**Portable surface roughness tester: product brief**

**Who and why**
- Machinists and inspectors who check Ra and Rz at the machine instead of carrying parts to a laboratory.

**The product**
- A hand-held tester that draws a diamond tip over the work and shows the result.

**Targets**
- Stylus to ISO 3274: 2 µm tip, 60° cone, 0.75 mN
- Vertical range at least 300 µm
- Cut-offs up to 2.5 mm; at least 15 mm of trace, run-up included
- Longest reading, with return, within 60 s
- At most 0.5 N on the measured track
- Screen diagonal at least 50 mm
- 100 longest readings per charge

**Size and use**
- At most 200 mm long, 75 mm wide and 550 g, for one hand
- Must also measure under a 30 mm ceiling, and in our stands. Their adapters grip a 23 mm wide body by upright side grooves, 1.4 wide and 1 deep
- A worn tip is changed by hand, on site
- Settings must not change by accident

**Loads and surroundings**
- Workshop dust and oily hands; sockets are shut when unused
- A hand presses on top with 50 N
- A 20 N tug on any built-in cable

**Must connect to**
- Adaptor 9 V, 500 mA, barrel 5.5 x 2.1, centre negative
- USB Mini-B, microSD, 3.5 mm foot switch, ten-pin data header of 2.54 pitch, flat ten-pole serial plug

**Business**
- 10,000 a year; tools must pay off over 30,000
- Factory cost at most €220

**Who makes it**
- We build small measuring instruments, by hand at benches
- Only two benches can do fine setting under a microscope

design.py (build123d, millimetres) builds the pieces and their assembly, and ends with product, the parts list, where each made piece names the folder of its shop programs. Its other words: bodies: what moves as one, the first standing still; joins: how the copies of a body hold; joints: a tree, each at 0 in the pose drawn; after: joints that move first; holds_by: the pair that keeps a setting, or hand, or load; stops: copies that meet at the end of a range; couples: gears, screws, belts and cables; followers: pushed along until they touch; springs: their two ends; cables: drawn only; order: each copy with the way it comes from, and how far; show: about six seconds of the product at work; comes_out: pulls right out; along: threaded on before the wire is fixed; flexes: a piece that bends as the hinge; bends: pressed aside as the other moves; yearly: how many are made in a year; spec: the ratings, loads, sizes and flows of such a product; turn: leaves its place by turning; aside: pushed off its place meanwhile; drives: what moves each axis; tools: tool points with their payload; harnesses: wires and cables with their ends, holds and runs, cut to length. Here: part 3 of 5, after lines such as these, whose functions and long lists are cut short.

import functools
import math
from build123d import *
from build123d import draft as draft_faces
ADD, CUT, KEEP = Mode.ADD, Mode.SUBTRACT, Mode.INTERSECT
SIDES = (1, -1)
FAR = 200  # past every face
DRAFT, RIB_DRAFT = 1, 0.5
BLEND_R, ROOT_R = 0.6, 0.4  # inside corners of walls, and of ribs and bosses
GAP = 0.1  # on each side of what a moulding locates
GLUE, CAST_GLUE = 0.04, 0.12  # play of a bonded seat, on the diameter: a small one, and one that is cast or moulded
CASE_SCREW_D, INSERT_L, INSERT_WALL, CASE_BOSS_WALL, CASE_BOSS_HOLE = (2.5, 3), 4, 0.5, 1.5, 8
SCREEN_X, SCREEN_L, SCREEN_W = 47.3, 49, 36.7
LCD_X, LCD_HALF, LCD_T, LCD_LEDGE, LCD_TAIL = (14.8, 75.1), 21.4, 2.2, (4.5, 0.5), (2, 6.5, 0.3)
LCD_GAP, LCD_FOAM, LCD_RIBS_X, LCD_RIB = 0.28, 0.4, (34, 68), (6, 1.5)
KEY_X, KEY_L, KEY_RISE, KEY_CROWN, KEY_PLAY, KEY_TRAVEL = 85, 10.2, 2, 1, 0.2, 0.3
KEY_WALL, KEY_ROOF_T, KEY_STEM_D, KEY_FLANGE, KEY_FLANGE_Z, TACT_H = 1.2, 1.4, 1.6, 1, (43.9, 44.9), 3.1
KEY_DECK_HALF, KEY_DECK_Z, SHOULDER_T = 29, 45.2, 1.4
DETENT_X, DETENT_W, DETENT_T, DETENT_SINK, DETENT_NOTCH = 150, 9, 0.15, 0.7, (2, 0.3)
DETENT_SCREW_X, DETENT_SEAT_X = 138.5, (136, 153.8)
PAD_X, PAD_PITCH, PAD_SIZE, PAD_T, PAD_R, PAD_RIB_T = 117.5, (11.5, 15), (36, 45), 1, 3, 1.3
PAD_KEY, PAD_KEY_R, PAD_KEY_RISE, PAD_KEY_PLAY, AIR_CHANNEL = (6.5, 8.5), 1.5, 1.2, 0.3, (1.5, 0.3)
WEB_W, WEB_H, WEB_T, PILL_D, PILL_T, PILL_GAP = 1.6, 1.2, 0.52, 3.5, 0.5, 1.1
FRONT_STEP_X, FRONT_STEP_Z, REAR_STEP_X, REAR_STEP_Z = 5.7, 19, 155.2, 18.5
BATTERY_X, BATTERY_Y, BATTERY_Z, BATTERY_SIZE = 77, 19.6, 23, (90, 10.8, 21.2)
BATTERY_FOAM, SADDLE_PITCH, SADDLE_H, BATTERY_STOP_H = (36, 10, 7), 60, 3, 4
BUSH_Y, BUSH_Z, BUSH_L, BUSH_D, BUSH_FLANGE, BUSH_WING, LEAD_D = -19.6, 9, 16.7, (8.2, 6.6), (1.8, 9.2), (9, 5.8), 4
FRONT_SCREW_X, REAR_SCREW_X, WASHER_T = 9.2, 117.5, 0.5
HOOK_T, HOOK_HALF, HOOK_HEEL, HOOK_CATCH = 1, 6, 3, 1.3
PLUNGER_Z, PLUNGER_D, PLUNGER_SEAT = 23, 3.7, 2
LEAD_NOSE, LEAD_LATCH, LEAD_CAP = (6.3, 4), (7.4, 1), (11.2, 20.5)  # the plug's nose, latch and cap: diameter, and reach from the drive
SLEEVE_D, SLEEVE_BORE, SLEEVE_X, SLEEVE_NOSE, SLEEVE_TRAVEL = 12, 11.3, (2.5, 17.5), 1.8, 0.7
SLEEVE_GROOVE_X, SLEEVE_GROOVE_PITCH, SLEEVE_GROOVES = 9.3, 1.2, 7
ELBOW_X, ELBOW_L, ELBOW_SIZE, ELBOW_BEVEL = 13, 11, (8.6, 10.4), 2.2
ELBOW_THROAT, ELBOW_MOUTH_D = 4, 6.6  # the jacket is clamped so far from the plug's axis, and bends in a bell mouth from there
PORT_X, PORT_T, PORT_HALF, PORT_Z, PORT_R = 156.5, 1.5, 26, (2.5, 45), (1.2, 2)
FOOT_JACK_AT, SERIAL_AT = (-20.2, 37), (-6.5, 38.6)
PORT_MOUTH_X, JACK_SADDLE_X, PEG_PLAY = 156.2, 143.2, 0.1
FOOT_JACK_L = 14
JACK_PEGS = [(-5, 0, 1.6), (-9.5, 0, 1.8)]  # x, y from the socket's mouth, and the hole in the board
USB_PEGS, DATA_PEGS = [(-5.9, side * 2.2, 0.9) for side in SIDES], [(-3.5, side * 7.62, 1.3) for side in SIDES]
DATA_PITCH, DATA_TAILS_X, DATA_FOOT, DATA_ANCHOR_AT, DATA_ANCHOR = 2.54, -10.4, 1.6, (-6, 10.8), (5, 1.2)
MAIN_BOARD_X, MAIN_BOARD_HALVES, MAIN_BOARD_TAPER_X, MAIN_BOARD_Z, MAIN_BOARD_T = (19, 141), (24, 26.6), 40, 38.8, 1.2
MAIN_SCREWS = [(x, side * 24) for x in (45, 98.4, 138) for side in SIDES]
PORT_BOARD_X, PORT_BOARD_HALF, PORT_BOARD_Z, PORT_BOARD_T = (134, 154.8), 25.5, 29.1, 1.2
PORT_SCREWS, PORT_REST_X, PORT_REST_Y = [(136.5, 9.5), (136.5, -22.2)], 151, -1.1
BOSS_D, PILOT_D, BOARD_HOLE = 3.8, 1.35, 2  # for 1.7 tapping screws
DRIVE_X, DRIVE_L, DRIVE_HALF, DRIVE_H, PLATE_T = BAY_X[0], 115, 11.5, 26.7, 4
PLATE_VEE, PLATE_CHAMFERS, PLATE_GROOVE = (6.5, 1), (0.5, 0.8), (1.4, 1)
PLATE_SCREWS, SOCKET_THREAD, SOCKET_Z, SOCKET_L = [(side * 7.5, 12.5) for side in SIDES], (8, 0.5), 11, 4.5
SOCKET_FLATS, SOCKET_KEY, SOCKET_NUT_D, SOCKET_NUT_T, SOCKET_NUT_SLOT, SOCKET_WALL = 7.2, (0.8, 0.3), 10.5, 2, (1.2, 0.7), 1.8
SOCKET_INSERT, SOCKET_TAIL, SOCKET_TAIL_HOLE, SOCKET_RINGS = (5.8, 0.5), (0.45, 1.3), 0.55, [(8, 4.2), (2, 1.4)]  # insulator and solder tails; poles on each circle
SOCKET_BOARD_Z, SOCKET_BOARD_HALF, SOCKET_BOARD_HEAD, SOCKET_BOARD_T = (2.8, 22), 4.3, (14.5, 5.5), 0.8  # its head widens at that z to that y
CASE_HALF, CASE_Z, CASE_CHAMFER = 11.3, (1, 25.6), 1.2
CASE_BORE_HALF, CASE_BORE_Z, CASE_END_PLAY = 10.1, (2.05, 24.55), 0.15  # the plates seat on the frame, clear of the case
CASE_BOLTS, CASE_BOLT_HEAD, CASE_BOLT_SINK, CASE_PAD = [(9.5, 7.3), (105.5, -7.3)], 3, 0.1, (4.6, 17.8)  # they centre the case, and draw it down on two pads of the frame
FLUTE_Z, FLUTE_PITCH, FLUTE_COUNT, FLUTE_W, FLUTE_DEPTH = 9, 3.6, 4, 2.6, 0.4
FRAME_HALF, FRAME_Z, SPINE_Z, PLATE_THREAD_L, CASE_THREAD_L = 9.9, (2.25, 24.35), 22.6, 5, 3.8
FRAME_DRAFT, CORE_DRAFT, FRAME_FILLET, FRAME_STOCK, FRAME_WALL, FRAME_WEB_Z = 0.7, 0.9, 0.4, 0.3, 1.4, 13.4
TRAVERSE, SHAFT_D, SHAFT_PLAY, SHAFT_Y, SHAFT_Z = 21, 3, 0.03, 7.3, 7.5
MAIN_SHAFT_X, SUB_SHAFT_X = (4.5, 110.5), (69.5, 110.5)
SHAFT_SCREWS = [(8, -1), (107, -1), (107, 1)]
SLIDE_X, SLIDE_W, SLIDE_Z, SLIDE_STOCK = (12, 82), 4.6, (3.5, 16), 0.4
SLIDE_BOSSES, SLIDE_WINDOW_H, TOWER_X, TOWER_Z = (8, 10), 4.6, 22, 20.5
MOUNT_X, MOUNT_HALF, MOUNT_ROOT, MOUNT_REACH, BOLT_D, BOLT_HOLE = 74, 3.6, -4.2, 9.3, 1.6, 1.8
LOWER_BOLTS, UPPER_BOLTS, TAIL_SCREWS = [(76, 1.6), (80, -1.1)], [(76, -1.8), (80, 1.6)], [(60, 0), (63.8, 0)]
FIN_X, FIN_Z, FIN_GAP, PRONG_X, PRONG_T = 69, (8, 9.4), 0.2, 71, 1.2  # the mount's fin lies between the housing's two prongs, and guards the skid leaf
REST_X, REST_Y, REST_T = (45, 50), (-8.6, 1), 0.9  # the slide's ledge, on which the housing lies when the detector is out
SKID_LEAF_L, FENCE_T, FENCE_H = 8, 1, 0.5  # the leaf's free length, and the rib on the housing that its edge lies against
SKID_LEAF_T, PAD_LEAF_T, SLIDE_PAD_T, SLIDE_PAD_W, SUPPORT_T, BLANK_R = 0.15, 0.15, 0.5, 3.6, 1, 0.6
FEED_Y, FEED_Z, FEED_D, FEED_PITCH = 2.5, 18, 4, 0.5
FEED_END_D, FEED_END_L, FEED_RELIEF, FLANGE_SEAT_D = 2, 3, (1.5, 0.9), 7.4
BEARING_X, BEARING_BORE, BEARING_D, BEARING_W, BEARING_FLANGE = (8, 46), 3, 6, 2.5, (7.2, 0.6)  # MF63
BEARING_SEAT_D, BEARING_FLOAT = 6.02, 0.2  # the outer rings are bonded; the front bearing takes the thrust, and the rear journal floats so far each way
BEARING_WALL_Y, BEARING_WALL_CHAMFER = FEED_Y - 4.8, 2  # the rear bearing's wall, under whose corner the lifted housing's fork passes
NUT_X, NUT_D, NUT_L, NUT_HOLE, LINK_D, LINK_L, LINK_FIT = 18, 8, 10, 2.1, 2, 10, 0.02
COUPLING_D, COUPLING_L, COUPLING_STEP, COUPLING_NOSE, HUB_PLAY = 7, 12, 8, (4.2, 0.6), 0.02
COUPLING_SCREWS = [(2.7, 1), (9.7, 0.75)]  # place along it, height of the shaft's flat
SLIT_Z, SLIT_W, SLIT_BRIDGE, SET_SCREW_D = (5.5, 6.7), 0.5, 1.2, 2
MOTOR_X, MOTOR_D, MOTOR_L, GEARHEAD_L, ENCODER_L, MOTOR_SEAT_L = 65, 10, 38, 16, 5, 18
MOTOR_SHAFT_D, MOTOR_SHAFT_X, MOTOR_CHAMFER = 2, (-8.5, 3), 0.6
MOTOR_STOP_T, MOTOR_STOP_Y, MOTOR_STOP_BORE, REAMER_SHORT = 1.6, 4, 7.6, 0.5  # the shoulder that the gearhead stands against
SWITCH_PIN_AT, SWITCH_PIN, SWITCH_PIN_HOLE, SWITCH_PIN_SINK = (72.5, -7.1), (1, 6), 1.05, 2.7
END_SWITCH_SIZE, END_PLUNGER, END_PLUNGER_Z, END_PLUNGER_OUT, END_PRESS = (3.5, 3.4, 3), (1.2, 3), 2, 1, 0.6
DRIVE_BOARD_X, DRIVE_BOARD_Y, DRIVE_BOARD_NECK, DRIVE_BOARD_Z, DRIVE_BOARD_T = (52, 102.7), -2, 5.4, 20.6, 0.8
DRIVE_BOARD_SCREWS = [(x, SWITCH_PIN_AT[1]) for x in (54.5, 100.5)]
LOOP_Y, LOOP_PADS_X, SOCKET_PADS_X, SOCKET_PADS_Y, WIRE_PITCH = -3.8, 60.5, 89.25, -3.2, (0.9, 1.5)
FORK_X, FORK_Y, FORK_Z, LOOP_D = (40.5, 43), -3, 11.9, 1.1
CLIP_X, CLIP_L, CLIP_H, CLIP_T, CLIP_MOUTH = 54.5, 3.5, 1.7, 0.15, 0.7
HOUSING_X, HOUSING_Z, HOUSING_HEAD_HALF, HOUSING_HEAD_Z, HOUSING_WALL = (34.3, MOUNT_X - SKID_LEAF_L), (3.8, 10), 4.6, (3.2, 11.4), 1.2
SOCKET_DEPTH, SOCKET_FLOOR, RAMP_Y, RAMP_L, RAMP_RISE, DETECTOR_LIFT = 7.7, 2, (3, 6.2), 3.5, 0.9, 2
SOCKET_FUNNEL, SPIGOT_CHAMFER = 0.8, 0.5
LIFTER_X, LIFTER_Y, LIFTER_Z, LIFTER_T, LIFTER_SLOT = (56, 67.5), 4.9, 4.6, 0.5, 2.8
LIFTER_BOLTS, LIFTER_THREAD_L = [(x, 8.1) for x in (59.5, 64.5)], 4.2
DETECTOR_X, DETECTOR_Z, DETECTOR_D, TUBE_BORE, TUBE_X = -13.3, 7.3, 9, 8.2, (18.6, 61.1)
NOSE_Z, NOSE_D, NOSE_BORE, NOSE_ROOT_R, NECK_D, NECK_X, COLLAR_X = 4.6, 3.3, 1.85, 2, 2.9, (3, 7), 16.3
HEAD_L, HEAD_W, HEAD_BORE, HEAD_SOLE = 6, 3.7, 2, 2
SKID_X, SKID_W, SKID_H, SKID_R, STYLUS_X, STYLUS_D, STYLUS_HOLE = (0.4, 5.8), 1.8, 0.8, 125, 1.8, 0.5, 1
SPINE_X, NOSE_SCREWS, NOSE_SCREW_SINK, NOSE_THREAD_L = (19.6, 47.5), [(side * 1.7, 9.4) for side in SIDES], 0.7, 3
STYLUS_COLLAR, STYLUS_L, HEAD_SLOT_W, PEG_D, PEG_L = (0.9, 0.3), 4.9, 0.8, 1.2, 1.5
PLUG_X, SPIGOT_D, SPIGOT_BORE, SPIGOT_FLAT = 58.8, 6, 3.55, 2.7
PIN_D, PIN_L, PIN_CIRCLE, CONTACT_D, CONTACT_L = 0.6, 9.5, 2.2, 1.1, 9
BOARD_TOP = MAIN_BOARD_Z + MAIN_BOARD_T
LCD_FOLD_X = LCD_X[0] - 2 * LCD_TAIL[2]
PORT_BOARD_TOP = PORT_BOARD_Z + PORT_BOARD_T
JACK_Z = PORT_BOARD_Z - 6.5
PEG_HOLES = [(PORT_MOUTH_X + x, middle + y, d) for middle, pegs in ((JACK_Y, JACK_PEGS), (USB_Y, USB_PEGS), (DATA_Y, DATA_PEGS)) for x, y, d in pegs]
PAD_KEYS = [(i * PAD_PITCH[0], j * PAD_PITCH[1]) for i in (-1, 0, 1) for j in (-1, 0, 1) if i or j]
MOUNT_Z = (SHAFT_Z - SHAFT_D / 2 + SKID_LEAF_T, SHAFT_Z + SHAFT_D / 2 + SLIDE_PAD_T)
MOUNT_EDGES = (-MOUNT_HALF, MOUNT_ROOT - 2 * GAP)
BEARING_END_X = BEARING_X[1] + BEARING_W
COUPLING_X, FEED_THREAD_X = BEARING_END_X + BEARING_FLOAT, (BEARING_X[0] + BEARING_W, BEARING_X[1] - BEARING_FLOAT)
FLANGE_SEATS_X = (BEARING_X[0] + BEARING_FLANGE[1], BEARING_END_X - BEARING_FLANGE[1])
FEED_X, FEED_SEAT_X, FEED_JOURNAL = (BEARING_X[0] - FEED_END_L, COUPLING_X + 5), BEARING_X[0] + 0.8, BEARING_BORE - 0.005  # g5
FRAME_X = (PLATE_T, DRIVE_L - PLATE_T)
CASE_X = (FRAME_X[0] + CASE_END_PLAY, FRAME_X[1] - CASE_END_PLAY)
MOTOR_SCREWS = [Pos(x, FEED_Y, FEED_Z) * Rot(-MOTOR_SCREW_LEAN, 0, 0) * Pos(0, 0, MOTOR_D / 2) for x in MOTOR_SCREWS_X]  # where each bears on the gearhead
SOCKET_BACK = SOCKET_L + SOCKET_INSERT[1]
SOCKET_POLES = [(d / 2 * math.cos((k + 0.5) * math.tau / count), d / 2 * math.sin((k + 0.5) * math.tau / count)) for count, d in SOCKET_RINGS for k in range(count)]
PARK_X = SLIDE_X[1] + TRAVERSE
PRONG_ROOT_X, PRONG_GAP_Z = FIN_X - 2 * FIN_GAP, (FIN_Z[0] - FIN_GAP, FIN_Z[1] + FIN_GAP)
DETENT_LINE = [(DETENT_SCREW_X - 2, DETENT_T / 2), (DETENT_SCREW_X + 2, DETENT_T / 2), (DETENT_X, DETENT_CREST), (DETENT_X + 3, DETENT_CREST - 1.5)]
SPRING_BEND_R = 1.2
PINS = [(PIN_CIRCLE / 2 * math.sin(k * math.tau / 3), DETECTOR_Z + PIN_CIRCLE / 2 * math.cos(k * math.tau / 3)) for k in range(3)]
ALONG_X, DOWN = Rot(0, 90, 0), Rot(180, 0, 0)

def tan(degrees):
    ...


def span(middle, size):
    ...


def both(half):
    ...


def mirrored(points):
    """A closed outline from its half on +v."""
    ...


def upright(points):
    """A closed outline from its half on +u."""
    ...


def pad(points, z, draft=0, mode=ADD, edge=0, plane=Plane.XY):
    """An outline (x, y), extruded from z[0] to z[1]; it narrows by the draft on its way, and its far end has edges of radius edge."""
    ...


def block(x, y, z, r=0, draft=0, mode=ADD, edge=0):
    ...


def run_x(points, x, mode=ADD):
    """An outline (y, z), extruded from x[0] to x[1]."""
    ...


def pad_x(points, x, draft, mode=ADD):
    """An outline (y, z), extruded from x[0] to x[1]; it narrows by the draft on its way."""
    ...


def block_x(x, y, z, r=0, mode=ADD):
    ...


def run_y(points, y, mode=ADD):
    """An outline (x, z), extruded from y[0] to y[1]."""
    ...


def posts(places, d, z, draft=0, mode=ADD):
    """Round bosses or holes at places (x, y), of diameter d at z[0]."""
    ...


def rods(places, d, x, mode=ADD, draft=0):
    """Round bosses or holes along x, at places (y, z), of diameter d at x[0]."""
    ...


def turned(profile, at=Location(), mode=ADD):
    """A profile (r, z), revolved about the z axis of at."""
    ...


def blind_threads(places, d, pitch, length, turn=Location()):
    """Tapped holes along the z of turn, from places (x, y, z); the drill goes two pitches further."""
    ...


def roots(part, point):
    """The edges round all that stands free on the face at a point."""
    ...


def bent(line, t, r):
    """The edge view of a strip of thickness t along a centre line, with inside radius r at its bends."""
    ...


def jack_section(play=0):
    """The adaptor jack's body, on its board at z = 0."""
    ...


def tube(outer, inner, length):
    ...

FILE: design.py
def make_lead_plug():
    """The body of a right-angle push-pull plug; z = 0 is the drive's rear face, and the lead leaves toward -y."""
    (nose, tip), (latch, root), (cap, end) = [(d / 2, z) for d, z in (LEAD_NOSE, LEAD_LATCH, LEAD_CAP)]
    shoulder = SLEEVE_X[0] + SLEEVE_NOSE + SLEEVE_TRAVEL
    with BuildPart() as plug:
        turned([(0, -tip), (nose, -tip), (nose, root), (latch, root), (latch, shoulder), (cap, shoulder), (cap, end, 2), (0, end)])
        with Locations((0, 0, root + 1)), PolarLocations(latch, 6):  # slits between the latch fingers
            Box(1, 0.5, 2, mode=CUT)
        block((-nose - SOCKET_KEY[1], 0), span(0, SOCKET_KEY[0]), (1 - tip, root))  # its key
        run_y(cornered(ELBOW_SIZE[0] / 2, span(ELBOW_X, ELBOW_SIZE[1]), ELBOW_BEVEL), (-ELBOW_L, 0))
        chamfer(plug.faces().sort_by(Axis.Y)[0].edges(), 0.4)
        bore = LEAD_D / 2 + GAP  # the lead's bell mouth
        turned([(0, ELBOW_THROAT), (bore, ELBOW_THROAT), (bore, ELBOW_THROAT + 2, 10), (ELBOW_MOUTH_D / 2, ELBOW_L), (0, ELBOW_L)], Pos(0, 0, ELBOW_X) * Rot(90, 0, 0), CUT)
    return plug.part


def make_lead_plug_sleeve():
    """Drawn back, it frees the plug's latch; it is cut away for the elbow."""
    (front, rear), r, bore, mouth = SLEEVE_X, SLEEVE_D / 2, SLEEVE_BORE / 2, (LEAD_LATCH[0] + GAP) / 2
    with BuildPart() as sleeve:
        turned([(mouth, front), (r - 1.4, front), (r, front + 1.5), (r, rear), (bore, rear), (bore, front + SLEEVE_NOSE), (mouth, front + SLEEVE_NOSE)])
        for z in (SLEEVE_GROOVE_X + k * SLEEVE_GROOVE_PITCH for k in range(SLEEVE_GROOVES)):
            turned([(r + 0.1, z - 0.3), (r - 0.2, z), (r + 0.1, z + 0.3)], mode=CUT)
        block(both(r), (-r, -mouth), (ELBOW_X - ELBOW_SIZE[1] / 2 - SLEEVE_TRAVEL - GAP, rear), mode=CUT)
    return sleeve.part


# ---------------------------------------------------------------- inside the display unit


def make_cover_spring():
    """The cover's detent; z = 0 is its seat in the key deck."""
    with BuildPart() as spring:
        run_y(bent(DETENT_LINE, DETENT_T, SPRING_BEND_R), span(0, DETENT_W))
        posts([(DETENT_SCREW_X, 0)], BOARD_HOLE, (0, DETENT_T), mode=CUT)
    return spring.part


def make_keypad():
    """Each key stands on a long sloping web that snaps over at 1.7 N in 40 Shore A; a carbon pill under it bridges its contacts on the main board."""
    height, hollow, (air_w, air_h) = KEY_DECK_Z + PAD_KEY_RISE - BOARD_TOP, PAD_T + WEB_H, AIR_CHANNEL
    lean = math.atan2(WEB_W, WEB_H)
    inside = WEB_W - WEB_T / math.cos(lean)
    with BuildPart() as mat:
        block(span(0, PAD_SIZE[0]), span(0, PAD_SIZE[1]), (0, PAD_T), r=PAD_R)
        for x, y in PAD_KEYS:
            for reach, z, slope, mode in ((WEB_W, (PAD_T, hollow), lean, ADD), (inside, (PAD_T, hollow), lean, CUT), (inside, (0, PAD_T), 0, CUT)):
                block(span(x, PAD_KEY[0] + 2 * reach), span(y, PAD_KEY[1] + 2 * reach), z, r=PAD_KEY_R + reach, draft=math.degrees(slope), mode=mode)
            block(span(x, PAD_KEY[0]), span(y, PAD_KEY[1]), (hollow, height), r=PAD_KEY_R, draft=DRAFT, edge=0.5)
        posts(PAD_KEYS, PILL_D, (hollow, PILL_GAP + PILL_T))
        with BuildSketch():  # an air channel from key to key
            Rectangle(*[2 * pitch + air_w for pitch in PAD_PITCH])
            Rectangle(*[2 * pitch - air_w for pitch in PAD_PITCH], mode=CUT)
        extrude(amount=air_h, mode=CUT)
        posts([(REAR_SCREW_X - PAD_X, 0)], CASE_BOSS_HOLE - 2 * GAP, (0, PAD_T), mode=CUT)
    return mat.part


def make_contact_pill():
    with BuildPart() as pill:
        posts([(0, 0)], PILL_D, (0, PILL_T))
    return pill.part


def make_screen():
    """The tail is bonded to a ledge of the lower glass, and turns down round its edge."""
    (tail_l, tail_w, tail_t), ledge = LCD_TAIL, LCD_T - LCD_LEDGE[1]
    with BuildPart() as screen:
        block(LCD_X, both(LCD_HALF), (0, LCD_T), r=0.5)
        block((0, LCD_X[0] + LCD_LEDGE[0]), both(LCD_HALF), (ledge, LCD_T), mode=CUT)
        run_y(bent([(LCD_FOLD_X, 0), (LCD_FOLD_X, ledge + tail_t / 2), (LCD_X[0] + tail_l, ledge + tail_t / 2)], tail_t, 1), span(0, tail_w))
    return screen.part

def make_screen_foam():
    with BuildPart() as foam:
        block(span(SCREEN_X, SCREEN_L + 6.4), both(LCD_HALF), (0, LCD_FOAM), r=1)
        block(span(SCREEN_X, SCREEN_L), span(0, SCREEN_W), (0, LCD_FOAM), r=0.5, mode=CUT)
    return foam.part


def make_main_board():
    (front, rear), (narrow, wide), z = MAIN_BOARD_X, MAIN_BOARD_HALVES, (0, MAIN_BOARD_T)
    with BuildPart() as board:
        pad(mirrored([(front, narrow, 1), (MAIN_BOARD_TAPER_X, wide), (rear, wide, 1)]), z)
        posts(MAIN_SCREWS, BOARD_HOLE, z, mode=CUT)
        posts([(REAR_SCREW_X, 0)], CASE_BOSS_HOLE, z, mode=CUT)
    return board.part


def make_port_board():
    with BuildPart() as board:
        block(PORT_BOARD_X, both(PORT_BOARD_HALF), (0, PORT_BOARD_T), r=1)
        posts(PORT_SCREWS, BOARD_HOLE, (0, PORT_BOARD_T), mode=CUT)
        for x, y, d in PEG_HOLES:
            posts([(x, y)], d, (0, PORT_BOARD_T), mode=CUT)
    return board.part


def make_battery():
    length, width, height = BATTERY_SIZE
    with BuildPart() as pack:
        with BuildSketch(Plane.YZ):
            SlotOverall(height, width, rotation=90)
        extrude(amount=length / 2, both=True)
    return pack.part


def make_battery_pad():
    length, width, height = BATTERY_FOAM
    with BuildPart() as foam:
        block(span(0, length), span(0, width), (0, height), r=1)
    return foam.part


# ---------------------------------------------------------------- bought sockets and switches: mouth at x = 0, board at z = 0


def board_pegs(pegs):
    """They locate a socket, and take the plug's push and pull off its solder; they end inside the board."""
    for x, y, d in pegs:
        posts([(x, y)], d - PEG_PLAY, (0, 2 * GAP - PORT_BOARD_T))


def make_adaptor_jack():
    axis = [(0, PORT_BOARD_Z - JACK_Z)]
    with BuildPart() as jack:  # barrel 5.5 x 2.1
        block_x((-3.5, 0), both(4.6), (0, 11), r=0.3)
        run_x(jack_section(), (-14.7, -3.5))
        board_pegs(JACK_PEGS)
        rods(axis, 6.3, (-9.5, 0), CUT)
        turned([(0, -9.5), (1, -9.5), (1, -1, 0.8), (0, -1)], Pos(0, *axis[0]) * ALONG_X)
    return jack.part


def make_foot_switch_jack():
    axis = [(0, FOOT_JACK_AT[1] - PORT_BOARD_TOP)]
    with BuildPart() as jack:  # 3.5 mm phone jack, IEC 60603-11, open behind for the plug's tip
        block((-FOOT_JACK_L, -PORT_T), both(4), (0, 10))
        rods(axis, 6, (-PORT_T, 0))
        rods(axis, 3.6, (-FOOT_JACK_L, 0), CUT)
    return jack.part


def make_serial_socket():
    z = SERIAL_AT[1] - PORT_BOARD_TOP
    with BuildPart() as socket:
        block((-9, -PORT_T), both(6), (0, z + 1.8))
        block_x((-PORT_T, 0), both(5.6), span(z, 2.9), r=0.5)
        block_x((-5, 0), both(5.3), span(z, 2.3), r=0.3, mode=CUT)
        block_x((-5, -0.6), both(4.2), span(z, 0.7))
    return socket.part


def make_data_socket():
    post = 0.64
    with BuildPart() as socket:  # box header 2 x 5, 2.54 pitch, IEC 60603-13
        block((-9, 0), both(10.2), (0, 9.2))
        block((-6.5, 0), both(9), (1.3, 7.9), mode=CUT)
        block((-6.5, 0), both(2.25), (0, 1.3), mode=CUT)
        for row, z in enumerate(span(4.6, DATA_PITCH)):  # each pin's tail comes down behind the body, and ends in a foot
            toe, heel = span(DATA_TAILS_X - row * DATA_PITCH, DATA_FOOT)
            line = [(toe, post / 2), (heel - post / 2, post / 2), (heel - post / 2, z), (-0.8, z)]
            for k in range(-2, 3):
                run_y(bent(line, post, 0.2), span(k * DATA_PITCH, post))
        for side in SIDES:  # solder anchors
            block(span(DATA_ANCHOR_AT[0], DATA_ANCHOR[0]), span(side * DATA_ANCHOR_AT[1], DATA_ANCHOR[1]), (0, 0.3))
        board_pegs(DATA_PEGS)
    return socket.part


def make_usb_socket():
    with BuildPart() as socket:  # USB Mini-B, with its narrow side on the board
        run_x(upright([(3.2, 0), (3.2, 1.05), (3.8, 1.85), (3.8, 3.85)]), (-9.2, 0))
        run_x(upright([(2.85, 0.35), (2.85, 1.15), (3.45, 1.95), (3.45, 3.45)]), (-6, 0), CUT)
        block((-6, -0.8), both(2.4), (1.55, 2.75))
        board_pegs(USB_PEGS)
    return socket.part


def make_card_socket():
    with BuildPart() as socket:  # microSD
        block((-14, 0), both(6), (0, 1.7))
        block((-13, 0), both(5.6), (0.35, 1.45), mode=CUT)
    return socket.part


def make_battery_switch():
    with BuildPart() as body:
        block((-4, 0), both(4.4), (0, 3.2))
        block((-2.5, 0), both(1.75), (0.85, 2.45), mode=CUT)
    return body.part


def make_battery_switch_knob():
    with BuildPart() as knob:
        block((-2.45, 1.2), (-1.75, -0.25), (0.9, 2.4))
    return knob.part


def make_key_switch():
    with BuildPart() as body:
        block(both(3), both(3), (0, TACT_H - 0.6), r=0.3)
        posts([(0, 0)], 3.1, (TACT_H - 1.6 - KEY_TRAVEL, TACT_H), mode=CUT)
    return body.part


def make_key_switch_button():
    with BuildPart() as button:
        posts([(0, 0)], 3, (TACT_H - 1.6, TACT_H))
    return button.part


# ---------------------------------------------------------------- drive unit


def cornered(half, z, corner):
    """A rectangle across the drive with its corners chamfered."""
    return upright([(half - corner, z[0]), (half, z[0] + corner), (half, z[1] - corner), (half - corner, z[1])])


def make_drive_case():
    flute = FLUTE_W**2 / (4 * FLUTE_DEPTH) + FLUTE_DEPTH
    with BuildPart() as case:
        run_x([(y, z, 0.5) for y, z in cornered(CASE_HALF, CASE_Z, CASE_CHAMFER)], CASE_X)
        block_x(CASE_X, both(CASE_BORE_HALF), CASE_BORE_Z, r=0.8, mode=CUT)
        rods([(side * (CASE_HALF + flute / 2 - FLUTE_DEPTH), FLUTE_Z + FLUTE_PITCH * k) for side in SIDES for k in range(FLUTE_COUNT)], flute, CASE_X, CUT)
        with Locations(*[(x, y, CASE_Z[1]) for x, y in CASE_BOLTS]):
            CounterSinkHole(BOLT_HOLE / 2, CASE_BOLT_HEAD / 2 + CASE_BOLT_SINK, CASE_Z[1] - CASE_BORE_Z[1], 90)
    return case.part


def end_plate():
    """With V feet, side grooves for the stand adapters, and countersinks in the face x = 0."""
    (vee, apex), (low, high) = PLATE_VEE, PLATE_CHAMFERS
    with BuildPart() as plate:
        pad_x(upright([(0, apex), (vee, 0), (DRIVE_HALF - low, 0), (DRIVE_HALF, low), (DRIVE_HALF, DRIVE_H - high), (DRIVE_HALF - high, DRIVE_H)]), (PLATE_T, 0), RIB_DRAFT)
        for side in SIDES:
            block(span(PLATE_T / 2, PLATE_GROOVE[0]), (side * (DRIVE_HALF - PLATE_GROOVE[1]), side * DRIVE_HALF), (0, DRIVE_H), mode=CUT)
        for y, z in PLATE_SCREWS:
            turned([(0, 0), (2.25, 0), (2.25, 0.1), (1.2, 1.15), (1.15, PLATE_T), (0, PLATE_T)], Pos(0, y, z) * ALONG_X, CUT)
    return plate.part


def make_front_plate():
    r = DETECTOR_D / 2 + 0.5
    with BuildPart() as plate:
        add(end_plate())
        pad_x([(y, z, r - 0.2) for y, z in upright([(r, DETECTOR_Z - r), (r, DETECTOR_Z + DETECTOR_LIFT + r)])], (0, PLATE_T), 1.5, CUT)
        pad_x([(y, z, 0.4) for y, z in upright([(3.4, FRONT_STEP_Z - HOOK_T - 0.5), (3.4, FRONT_STEP_Z + 0.03)])], (0, 1.8), DRAFT, CUT)  # for the dock hook
    return plate.part


def make_rear_plate():
    """The socket's hole has two flats, which aim the plug's elbow at the trough; its ring nut lies in a pocket."""
    axis = [(0, SOCKET_Z)]
    with BuildPart() as plate:
        add(end_plate())
        with BuildPart(mode=CUT):
            rods(axis, SOCKET_THREAD[0] + GAP, (0, SOCKET_WALL))
            block((0, SOCKET_WALL), span(0, SOCKET_FLATS + GAP), (0, DRIVE_H), mode=KEEP)
        rods(axis, SOCKET_NUT_D + 0.5, (SOCKET_WALL, PLATE_T), CUT, -2)
        rods([(0, PLUNGER_Z)], PLUNGER_D + 0.25, (0, PLUNGER_SEAT), CUT, DRAFT)
    return plate.part


def make_drive_socket():
    r, bore, depth, (key_w, key_h) = SOCKET_THREAD[0] / 2, LEAD_NOSE[0] / 2, LEAD_NOSE[1], SOCKET_KEY
    with BuildPart() as socket:  # M8 x 0.5 body with two flats, and a keyway for the plug; z = 0 is the rear plate's face
        turned([(0, -SOCKET_L), (r, -SOCKET_L), (r, 0), (r + 1, 0), (r + 1, 0.5), (r + 0.4, 1), (bore, 1), (bore, -depth), (0, -depth)])
        for side in SIDES:
            block(both(r), (side * SOCKET_FLATS / 2, side * r), (-SOCKET_L, 0), mode=CUT)
        block((-bore - key_h - GAP, 0), span(0, key_w + GAP), (-depth, 1), mode=CUT)
        posts([(0, 0)], SOCKET_INSERT[0], (-SOCKET_L, -SOCKET_BACK))
        posts(SOCKET_POLES, SOCKET_TAIL[0], (-SOCKET_BACK, -SOCKET_BACK - SOCKET_TAIL[1]))
    return socket.part


def make_socket_board():
    """It stands on the drive socket's tails, in the frame's rear arch; the origin is on the socket's axis, and x points up."""
    (foot, top), half, (neck, wide) = (z - SOCKET_Z for z in SOCKET_BOARD_Z), SOCKET_BOARD_HALF, SOCKET_BOARD_HEAD
    outline = [(foot, -half), (top, -half), (top, wide), (neck - SOCKET_Z, wide), (neck - SOCKET_Z - wide + half, half), (foot, half)]
    with BuildPart() as board:
        pad([(x, y, 0.8) for x, y in outline], (0, SOCKET_BOARD_T))
        posts(SOCKET_POLES, SOCKET_TAIL_HOLE, (0, SOCKET_BOARD_T), mode=CUT)
    return board.part


def make_socket_nut():
    width, depth = SOCKET_NUT_SLOT
    with BuildPart() as nut:
        add(tube(SOCKET_NUT_D, SOCKET_THREAD[0], SOCKET_NUT_T))
        block(both(SOCKET_NUT_D), span(0, width), (SOCKET_NUT_T - depth, SOCKET_NUT_T), mode=CUT)
    return nut.part


def front_core(front):
    """The cored hole that becomes the front bearing's seat."""
    with BuildPart() as core:
        rods([(FEED_Y, FEED_Z)], FLANGE_SEAT_D - 0.4, (front, FLANGE_SEATS_X[0] - FRAME_STOCK), draft=2)
        rods([(FEED_Y, FEED_Z)], BEARING_D - 0.4, (BEARING_X[0], SLIDE_X[0] + 0.5), draft=2)
    return core.part


def motor_core(rear):
    """The motor's way in, the cored hole that becomes its seat, and the coupling's way past its shoulder."""
    mouth = MOTOR_X + MOTOR_SEAT_L - 1
    with BuildPart() as core:
        rods([(FEED_Y, FEED_Z)], MOTOR_D + GAP, (mouth, rear), draft=-CORE_DRAFT)
        rods([(FEED_Y, FEED_Z)], MOTOR_D - 0.4, (mouth, MOTOR_X + FRAME_STOCK), draft=CORE_DRAFT)
        rods([(FEED_Y, FEED_Z)], MOTOR_STOP_BORE, (MOTOR_X - MOTOR_STOP_T - GAP, MOTOR_X + FRAME_STOCK), draft=-2)
    return core.part


def hanging_wall(x, y, bottom, r=0, draft=DRAFT):
    """A wall from y to past the frame's side, with a fillet where it hangs from the spine."""
    with BuildPart(mode=Mode.PRIVATE) as wall:
        block((x[0] - 1, x[1] + 1), (y - 1, FRAME_HALF + 3), (SPINE_Z, SPINE_Z + 1))
        block(x, (y, FRAME_HALF + 2), (SPINE_Z, bottom), r=r, draft=draft)
        fillet(wall.faces().filter_by(Axis.Z).sort_by(Axis.Z)[1].inner_wires()[0].edges(), FRAME_FILLET)
    add(wall.part)


def frame_casting(stock=0):
    """A spine with the end blocks, bearing wall, side wall and motor sleeve hanging from it; stock stands on both ends."""
    (bottom, top), sleeve_end = FRAME_Z, MOTOR_X + MOTOR_SEAT_L
    front, rear, arch = FRAME_X[0] - stock, FRAME_X[1] + stock, DETECTOR_D / 2 + 0.3
    sleeve, wall_y, saddle = MOTOR_D / 2 + FRAME_WALL, FEED_Y + NUT_D / 2 + 0.3, (SHAFT_D + CAST_GLUE) / 2
    bearing_wall = (BEARING_X[1] - FRAME_WALL, BEARING_END_X + 0.2)
    lean = lambda z: (SPINE_Z - z) * tan(DRAFT)
    with BuildPart() as frame:
        block((front, rear), both(FRAME_HALF), (SPINE_Z, top))
        for x in ((0, SLIDE_X[0] + lean(FEED_Z + 1.5)), (PARK_X - lean(SLIDE_Z[1]), DRIVE_L)):  # the slide's two end stops
            hanging_wall(x, -FRAME_HALF - 2, bottom)
        hanging_wall(bearing_wall, BEARING_WALL_Y, FRAME_WEB_Z, r=0.8)
        run_x([(BEARING_WALL_Y + y, FRAME_WEB_Z + z) for y, z in ((0, 0), (BEARING_WALL_CHAMFER, 0), (0, BEARING_WALL_CHAMFER))], bearing_wall, CUT)
        hanging_wall((SLIDE_X[0] - 1, PARK_X + 1), wall_y, FRAME_WEB_Z)
        hanging_wall((sleeve_end - 1, PARK_X + 1), FEED_Y, FEED_Z)
        hanging_wall((MOTOR_X - MOTOR_STOP_T, MOTOR_X + 2), MOTOR_STOP_Y, FRAME_WEB_Z, r=FRAME_FILLET)  # the motor's shoulder
        for x, y in ((LIFTER_X[0] + 1, FEED_Y + COUPLING_D / 2 + 0.3), (LIFTER_X[1], SHAFT_Y - 2.6)):
            hanging_wall((x, MOUNT_X - 0.4), y, LIFTER_Z, r=0.8, draft=FRAME_DRAFT)
        with BuildPart():
            hanging_wall((MOTOR_X + REAMER_SHORT, sleeve_end), FEED_Y - sleeve - 0.2, FEED_Z - sleeve)  # the sleeve, open in front beside the shoulder
            with BuildPart(mode=CUT):
                block(both(DRIVE_L), (FEED_Y - sleeve - 1, FEED_Y), (0, FEED_Z))
                rods([(FEED_Y, FEED_Z)], 2 * sleeve + 0.3, both(DRIVE_L), CUT)
        run_x(upright([(FRAME_HALF - (SPINE_Z - bottom) * tan(FRAME_DRAFT), bottom, 0.6), (FRAME_HALF, SPINE_Z), (FRAME_HALF - 0.05, top, 0.8)]), (front, rear), KEEP)
        posts(DRIVE_BOARD_SCREWS, BOSS_D, (SPINE_Z, DRIVE_BOARD_Z + DRIVE_BOARD_T), 5)
        for x, _ in CASE_BOLTS:
            block(span(x, CASE_PAD[0]), span(0, CASE_PAD[1]), (top, CASE_BORE_Z[1]), r=0.8, draft=10)
        # A saddle, open below, in which the sub shaft's front end is bedded once its rear seat has aimed it
        with BuildPart(mode=CUT) as bed:
            run_x([(SHAFT_Y + y, *rest) for y, *rest in upright([(saddle + 0.08, LIFTER_Z), (saddle, SHAFT_Z + saddle, saddle - 0.05)])], (SUB_SHAFT_X[0] - 0.5, MOUNT_X + 0.5))
            fillet(bed.faces().sort_by(Axis.X)[0].edges().sort_by(Axis.Z)[1:], FRAME_FILLET)
        # Arches for the detector and the socket's wires, a pocket that cores the front block, and windows over the coupling and the board's wire ends
        run_x(upright([(arch + 0.25, 0), (arch, DETECTOR_Z + DETECTOR_LIFT + arch, arch - 0.2)]), (0, SLIDE_X[0] + 1), CUT)
        run_x(upright([(arch + 0.25, 0), (arch - 0.15, SPINE_Z, 0.8)]), (PARK_X - 1, DRIVE_L), CUT)
        block((FRAME_X[0] + 1.8, SLIDE_X[0] - 1.8), (-8, -2.7), (CASE_BORE_Z[1], FEED_Z - 2.4), r=1, draft=2, mode=CUT)
        block((BEARING_END_X + 1.5, MOTOR_X - 2), (LOOP_Y - 1.3, FEED_Y + 3), (SPINE_Z, top), r=1.5, draft=3, mode=CUT)
        block(span(SOCKET_PADS_X, 11), span(SOCKET_PADS_Y, 3.4), (top, SPINE_Z), r=1.2, draft=3, mode=CUT)
        add([front_core(front), motor_core(rear)], mode=CUT)
    return frame.part


def make_drive_frame():
    (bottom, top), (front, rear), feed = FRAME_Z, FRAME_X, [(FEED_Y, FEED_Z)]
    with BuildPart() as frame:
        add(frame_casting())
        # Seats in line, for two MF63 bearings with their flanges outward, and for the motor
        rods(feed, BEARING_SEAT_D, (front, BEARING_END_X), CUT)
        for x in zip(FLANGE_SEATS_X, (front, BEARING_END_X + 1)):
            rods(feed, FLANGE_SEAT_D, x, CUT)
        rods(feed, MOTOR_D - GAP, (MOTOR_X, rear), CUT)
        rods(feed, MOTOR_D + HUB_PLAY, (MOTOR_X + REAMER_SHORT, rear), CUT)
        # Shaft seats and tapped holes
        rods([(-SHAFT_Y, SHAFT_Z)], SHAFT_D, FRAME_X, CUT)
        rods([(SHAFT_Y, SHAFT_Z)], SHAFT_D, (PARK_X - 1, rear), CUT)
        posts([(x, side * SHAFT_Y) for x, side in SHAFT_SCREWS], SET_SCREW_D, (bottom, SHAFT_Z), mode=CUT)
        for x, inward in zip(FRAME_X, SIDES):
            blind_threads([(x, y, z) for y, z in PLATE_SCREWS], 2, 0.4, PLATE_THREAD_L, Rot(0, 90 * inward, 0))
        blind_threads([(x, y, LIFTER_Z) for x, y in LIFTER_BOLTS], BOLT_D, 0.35, LIFTER_THREAD_L)
        posts(DRIVE_BOARD_SCREWS, BOLT_D, (DRIVE_BOARD_Z, top), mode=CUT)
        blind_threads([(x, y, CASE_BORE_Z[1]) for x, y in CASE_BOLTS], BOLT_D, 0.35, CASE_THREAD_L, DOWN)
        with Locations(*MOTOR_SCREWS):
            Cylinder(SET_SCREW_D / 2, MOTOR_D, mode=CUT)
    return frame.part


def pin(d, length):
    with BuildPart() as dowel:
        posts([(0, 0)], d, (0, length))
        chamfer(dowel.edges().filter_by(GeomType.CIRCLE), d / 10)
    return dowel.part


def make_main_shaft():
    return pin(SHAFT_D - SHAFT_PLAY, MAIN_SHAFT_X[1] - MAIN_SHAFT_X[0])


def make_sub_shaft():
    return pin(SHAFT_D - SHAFT_PLAY, SUB_SHAFT_X[1] - SUB_SHAFT_X[0])


def slide_casting():
    """A web with a boss at each end of its window, the link rod's tower, the housing's rest, and the mount with its fin; stock stands under the rest and on the mount's two faces."""
    (front, rear), (bottom, top), y = SLIDE_X, SLIDE_Z, span(-SHAFT_Y, SLIDE_W)
    window, low, high = (front + SLIDE_BOSSES[0], rear - SLIDE_BOSSES[1]), MOUNT_Z[0] - SLIDE_STOCK, MOUNT_Z[1] + SLIDE_STOCK
    with BuildPart() as slide:
        run_y([(front, bottom, 0.8), (rear, bottom, 0.8), (rear, top), (TOWER_X, top, 2), (TOWER_X, TOWER_Z, 1), (front, TOWER_Z, 1)], y)
        run_y([(x, SHAFT_Z + z, 2) for x, z in mirrored([(x, SLIDE_WINDOW_H / 2) for x in window])], y, CUT)
        run_x([(y[1] - 1, low - 1), (y[1], low - 1), (y[1], low, 0.5), (MOUNT_HALF, low), (MOUNT_HALF, high), (y[1], high, 0.5), (y[1], high + 1), (y[1] - 1, high + 1)], (MOUNT_X, rear))
        block((FIN_X, MOUNT_X), (y[1], MOUNT_HALF), FIN_Z)
        block(REST_X, REST_Y, (bottom - REST_T - SLIDE_STOCK, bottom))
    return slide.part


def make_slide():
    with BuildPart() as slide:
        add(slide_casting())
        # The mount is milled on both faces; underneath, a shoulder is left for the skid leaf's edge
        for face, edge, outward in zip(MOUNT_Z, MOUNT_EDGES, (-1, 1)):
            block((MOUNT_X, SLIDE_X[1]), (edge, MOUNT_HALF), (face, face + outward), mode=CUT)
        block(REST_X, REST_Y, (0, SLIDE_Z[0] - REST_T), mode=CUT)  # and the rest, to run clear of the case
        rods([(-SHAFT_Y, SHAFT_Z)], SHAFT_D, SLIDE_X, CUT)
        turned([(0, 0), ((LINK_D - LINK_FIT) / 2, 0), ((LINK_D - LINK_FIT) / 2, 12), (0, 12)], Pos(NUT_X, 0, FEED_Z) * Rot(90, 0, 0), CUT)
        posts(LOWER_BOLTS + UPPER_BOLTS, BOLT_D, MOUNT_Z, mode=CUT)
        posts([SWITCH_PIN_AT], SWITCH_PIN_HOLE, (SLIDE_Z[1] - SWITCH_PIN_SINK, SLIDE_Z[1]), mode=CUT)
    return slide.part


def make_feed_screw():
    """z runs along the drive: M2 end with its relief, front journal, M4 x 0.5 thread, rear journal with a flat for the coupling."""
    (front, end), tip, r, crest = FEED_X, FEED_END_D / 2, FEED_JOURNAL / 2, FEED_D / 2
    seat, (start, stop) = FEED_SEAT_X, FEED_THREAD_X
    with BuildPart() as screw:
        turned([(0, front), (tip - 0.2, front), (tip, front + 0.2), (tip, seat), (r - 0.2, seat), (r, seat + 0.2), (r, start), (crest, start), (crest, stop), (r, stop), (r, end - 0.2), (r - 0.2, end), (0, end)])
        turned([(FEED_RELIEF[0] / 2, seat), (tip, seat), (tip, seat - FEED_RELIEF[1]), (FEED_RELIEF[0] / 2, seat - FEED_RELIEF[1])], mode=CUT)
        block((-r, -COUPLING_SCREWS[0][1]), both(r), (COUPLING_X + 1, end), mode=CUT)
    return screw.part


def make_feed_nut():
    with BuildPart() as nut:
        turned([(FEED_D / 2, -NUT_L / 2), (NUT_D / 2, -NUT_L / 2), (NUT_D / 2, NUT_L / 2), (FEED_D / 2, NUT_L / 2)])
        chamfer(nut.edges().filter_by(GeomType.CIRCLE).group_by(SortBy.RADIUS)[-1], 0.3)
        turned([(0, 0), (NUT_HOLE / 2, 0), (NUT_HOLE / 2, NUT_D), (0, NUT_D)], Rot(90, 0, 0), CUT)  # the nut floats on the link rod
    return nut.part


def make_coupling():
    """Two pairs of slits at right angles leave a ring between the hubs that flexes like a gimbal."""
    r, (nose_d, nose_l) = COUPLING_D / 2, COUPLING_NOSE
    wide, narrow, slit = (BEARING_BORE + HUB_PLAY) / 2, (MOTOR_SHAFT_D + HUB_PLAY) / 2, [(side * SLIT_BRIDGE / 2, side * r) for side in SIDES]
    with BuildPart() as coupling:
        turned([(wide, 0), (nose_d / 2, 0), (nose_d / 2, nose_l), (r, nose_l), (r, COUPLING_L), (narrow, COUPLING_L), (narrow, COUPLING_STEP), (wide, COUPLING_STEP)])
        for depth in slit:
            block(both(r), depth, span(SLIT_Z[0], SLIT_W), mode=CUT)
            block(depth, both(r), span(SLIT_Z[1], SLIT_W), mode=CUT)
        for z, _ in COUPLING_SCREWS:
            turned([(0, 0), (SET_SCREW_D / 2, 0), (SET_SCREW_D / 2, r), (0, r)], Pos(0, 0, z) * Rot(0, -90, 0), CUT)
    return coupling.part


def make_motor():
    """Gearhead, motor and encoder, one behind the other."""
    r, bore = MOTOR_D / 2, MOTOR_SHAFT_D / 2 + SHAFT_PLAY
    seams = [point for z in (GEARHEAD_L, MOTOR_L - ENCODER_L) for point in ((r, z - 0.2), (r - 0.2, z), (r, z + 0.2))]
    with BuildPart() as motor:
        turned([(bore, 0), (r - MOTOR_CHAMFER / 2, 0), (r, MOTOR_CHAMFER), *seams, (r, MOTOR_L, 0.5), (0, MOTOR_L), (0, MOTOR_SHAFT_X[1]), (bore, MOTOR_SHAFT_X[1])])
    return motor.part


def make_motor_shaft():
    with BuildPart() as shaft:
        posts([(0, 0)], MOTOR_SHAFT_D, MOTOR_SHAFT_X)
        block((-1, -COUPLING_SCREWS[1][1]), both(1), (MOTOR_SHAFT_X[0], -2), mode=CUT)
    return shaft.part


def make_support_plate():
    """It clamps the skid leaf, and is the greased bronze shoe that runs under the sub shaft."""
    with BuildPart() as plate:
        block((MOUNT_X, SLIDE_X[1]), (GAP - MOUNT_HALF, MOUNT_REACH), (0, SUPPORT_T), r=BLANK_R)
        posts(LOWER_BOLTS, BOLT_HOLE, (0, SUPPORT_T), mode=CUT)
    return plate.part


def make_pad_leaf():
    """It lies flat as fitted; free, it is bent down at the mount's edge, and so presses the pad on the sub shaft."""
    with BuildPart() as leaf:
        block((MOUNT_X, SLIDE_X[1]), (MOUNT_ROOT, MOUNT_REACH), (0, PAD_LEAF_T), r=BLANK_R)
        posts(UPPER_BOLTS, BOLT_HOLE, (0, PAD_LEAF_T), mode=CUT)
    return leaf.part


def make_slide_pad():
    with BuildPart() as shoe:
        block((MOUNT_X + 0.5, SLIDE_X[1] - 0.5), span(SHAFT_Y, SLIDE_PAD_W), (0, SLIDE_PAD_T), r=0.5)
    return shoe.part


def make_skid_leaf():
    """It lies flat as fitted; free, it is bent down between mount and housing, and so presses the skid on the work.
    One edge lies against the mount's shoulder and the housing's fence, which aims the detector along the main shaft."""
    with BuildPart() as leaf:
        block((TAIL_SCREWS[0][0] - 2, SLIDE_X[1]), both(MOUNT_HALF), (0, SKID_LEAF_T), r=BLANK_R)
        posts(LOWER_BOLTS + TAIL_SCREWS, BOLT_HOLE, (0, SKID_LEAF_T), mode=CUT)
    return leaf.part


def make_lifting_plate():
    with BuildPart() as plate:
        block(LIFTER_X, (LIFTER_Y, FRAME_HALF - GAP), (0, LIFTER_T), r=0.5)
        with BuildSketch():
            with Locations(*LIFTER_BOLTS):
                SlotOverall(LIFTER_SLOT, BOLT_HOLE)
        extrude(amount=LIFTER_T, mode=CUT)
    return plate.part


def spigot(x, length, play=0, mode=ADD):
    """The detector's plug, with its flat; it narrows toward +x."""
    with BuildSketch(Plane.YZ.offset(x), mode=Mode.PRIVATE) as section:
        with Locations((0, DETECTOR_Z)):
            Circle(SPIGOT_D / 2 + play)
        Rectangle(SPIGOT_D * 2, 2 * (DETECTOR_Z + SPIGOT_FLAT + play), mode=KEEP)
    extrude(section.sketch, length, taper=0.5, mode=mode)

def make_detector_housing():
    """The detector's socket. Its two prongs meet the mount's fin after 3 degrees of roll or 0.2 of shear, before the skid leaf takes a set."""
    (mouth, tail), floor, part_line = HOUSING_X, HOUSING_X[0] + SOCKET_DEPTH, DETECTOR_Z
    (bottom, top), (chin, brow), (ramp_root, ramp_tip) = HOUSING_Z, HOUSING_HEAD_Z, RAMP_Y
    waist, heel, ramp, crest = floor + SOCKET_FLOOR, TAIL_SCREWS[0][0] - 2.4, LIFTER_Z - RAMP_RISE, LIFTER_X[0] - TRAVERSE
    with BuildPart() as housing:
        for z in (top, bottom):
            block((floor, tail), both(MOUNT_HALF), (part_line, z), draft=DRAFT)
        run_y([(heel - 4, bottom), (heel, MOUNT_Z[0]), (tail, MOUNT_Z[0]), (tail, bottom)], both(FAR), CUT)
        block((heel, tail), (-MOUNT_HALF - FENCE_T, -MOUNT_HALF), (MOUNT_Z[0] - FENCE_H, MOUNT_Z[0]))
        block((heel, tail), (-MOUNT_HALF - FENCE_T, 0), (MOUNT_Z[0], part_line))
        with BuildPart():  # the prongs
            for z in (PRONG_GAP_Z[0] - PRONG_T, PRONG_GAP_Z[1] + PRONG_T):
                block((tail - 0.5, PRONG_X), both(MOUNT_HALF), (part_line, z), draft=DRAFT)
            block((PRONG_ROOT_X, PRONG_X), both(MOUNT_HALF), PRONG_GAP_Z, mode=CUT)
        with BuildPart():  # the socket
            cheek = HOUSING_HEAD_HALF - 0.05
            run_x(upright([(ramp_root, chin), (cheek, chin + 1.6), (HOUSING_HEAD_HALF, part_line), (cheek, brow - 1.6), (ramp_root, brow)]), (mouth, waist))
            run_y([(mouth, chin), (waist - 0.7, chin), (waist - 0.6, part_line), (waist - 0.7, brow), (mouth, brow)], both(FAR), KEEP)
        with BuildPart():  # the ramp that climbs the lifting plate, from the slide's rest too
            run_y([(mouth, ramp), (crest, ramp), (crest + 2 * RAMP_L, ramp + 2 * RAMP_RISE), (crest + 2 * RAMP_L + 0.05, part_line), (mouth, part_line)], (ramp_root, FAR))
            run_x([(ramp_root, ramp), (ramp_tip - 0.1, ramp), (ramp_tip, part_line), (ramp_root, part_line)], (mouth, waist), KEEP)
        block(FORK_X, span(FORK_Y, LOOP_D + 1.8), (part_line + 2, FORK_Z + 1), draft=DRAFT)  # a fork that grips the wires
        run_x([(FORK_Y + y, z, r) for y, z, r in upright([(LOOP_D / 2, FORK_Z - LOOP_D / 2 + 0.05, 0.5), (LOOP_D / 2, FORK_Z + 2, 0)])], FORK_X, CUT)
        with BuildPart(mode=CUT):  # trough for the wires
            bed = bottom + HOUSING_WALL + GAP
            block((waist, heel - 0.2), both(MOUNT_HALF - HOUSING_WALL), (top, bed), r=BLEND_R, draft=DRAFT, edge=ROOT_R)
            run_y([(heel - 4.4, bed), (heel, MOUNT_Z[0] + 1.5), (heel, bed)], both(FAR), CUT)
        spigot(mouth, SOCKET_DEPTH, 0.02, CUT)
        chamfer(roots(housing, (mouth, 0, chin + 0.5)), SOCKET_FUNNEL)
        rods(PINS, CONTACT_D + GLUE, (floor, waist + 0.2), CUT)
        posts(TAIL_SCREWS, PILOT_D + 0.05, (MOUNT_Z[0], top), mode=CUT)
    return housing.part


def make_drive_board():
    (front, rear), (outer, inner), wide = DRIVE_BOARD_X, span(SWITCH_PIN_AT[1], DRIVE_BOARD_NECK), DRIVE_BOARD_Y
    neck = (MOTOR_X - 0.8, MOTOR_X + MOTOR_SEAT_L + 0.7)  # beside the motor's sleeve
    with BuildPart() as board:
        pad([(x, y, 0.5) for x, y in ((front, outer), (rear, outer), (rear, wide), (neck[1], wide), (neck[1], inner), (neck[0], inner), (neck[0], wide), (front, wide))], (0, DRIVE_BOARD_T))
        posts(DRIVE_BOARD_SCREWS, BOLT_HOLE, (0, DRIVE_BOARD_T), mode=CUT)
    return board.part


def make_wire_clip():
    """Two sprung jaws on a foot that is soldered to the drive board; the wires are pressed in from above."""
    grip, neck = LOOP_D / 2 - 0.03, CLIP_MOUTH / 2
    jaw = [(grip, CLIP_T), (grip, LOOP_D - CLIP_T), (neck, LOOP_D + CLIP_T), (grip, CLIP_H)]
    with BuildPart() as clip:
        run_x(upright([(grip + CLIP_T, 0), *[(y + CLIP_T, z) for y, z in jaw[1:]], *jaw[::-1]]), span(0, CLIP_L))
    return clip.part


def make_end_switch():
    """It hangs under the drive board; x = 0 is the face from which its plunger stands out."""
    length, width, height = END_SWITCH_SIZE
    with BuildPart() as switch:
        block((-length, 0), span(0, width), (-height, 0), r=0.2)
        rods([(0, -END_PLUNGER_Z)], END_PLUNGER[0] + 2 * SHAFT_PLAY, (-END_PLUNGER[1], 0), CUT)
    return switch.part


def make_end_switch_plunger():
    (d, length), tip = END_PLUNGER, END_PLUNGER_OUT
    with BuildPart() as plunger:
        turned([(0, tip - length), (d / 2, tip - length), (d / 2, tip, 0.2), (0, tip)], Pos(0, 0, -END_PLUNGER_Z) * ALONG_X)
    return plunger.part


# ---------------------------------------------------------------- detector


def make_detector_tube():
    return tube(DETECTOR_D, TUBE_BORE, TUBE_X[1] - TUBE_X[0])


def make_nose():
    axis, r, foot = [(0, DETECTOR_Z)], NOSE_D / 2, NOSE_D / 2 + NOSE_ROOT_R + 0.2
    with BuildPart() as nose:
        turned([(0, NECK_X[0]), (NECK_D / 2, NECK_X[0]), (NECK_D / 2, NECK_X[1]), (r - 0.1, NECK_X[1]),
                (r, COLLAR_X + 0.05, NOSE_ROOT_R), (foot, COLLAR_X + 0.05), (foot, COLLAR_X + 1), (0, COLLAR_X + 1)], Pos(0, 0, NOSE_Z) * ALONG_X)
        rods(axis, DETECTOR_D + 1, (COLLAR_X, TUBE_X[0]))
        rods(axis, DETECTOR_D, (0, TUBE_X[0]), KEEP)
        block((NECK_X[0], HEAD_L), span(0, HEAD_SLOT_W - GLUE), (SKID_H + GAP, NOSE_Z))  # a keel that keys the nosepiece and shuts its slot
        rods(axis, TUBE_BORE - CAST_GLUE, (TUBE_X[0], SPINE_X[0]))
        block((TUBE_X[0], SPINE_X[0]), both(3), (0, NOSE_Z), mode=CUT)
        rods([(0, NOSE_Z)], NOSE_BORE, (NECK_X[0], SPINE_X[0]), CUT, -0.45)
        rods(NOSE_SCREWS, 1.7, (COLLAR_X, SPINE_X[0]), CUT)
        rods(NOSE_SCREWS, 2.6, (COLLAR_X - 1, COLLAR_X + NOSE_SCREW_SINK), CUT)
    return nose.part


def make_nosepiece():
    half = HEAD_W / 2
    with BuildPart() as head:
        run_x(upright([(HEAD_SOLE / 2, SKID_H), (half, SKID_H + 2), (half, NOSE_Z + half, half - 0.1)]), (0, HEAD_L))
        chamfer(head.faces().sort_by(Axis.X)[0].edges(), 0.3)
        rods([(0, NOSE_Z)], NECK_D + GLUE, (NECK_X[0], HEAD_L), CUT)
        rods([(0, NOSE_Z)], HEAD_BORE, (0.6, HEAD_L), CUT)
        posts([(STYLUS_X, 0)], STYLUS_HOLE + GAP, (0, NOSE_Z), mode=CUT)
        block((STYLUS_X, HEAD_L), span(0, HEAD_SLOT_W), (0, NOSE_Z), mode=CUT)  # it slides on past the fitted stylus
    return head.part
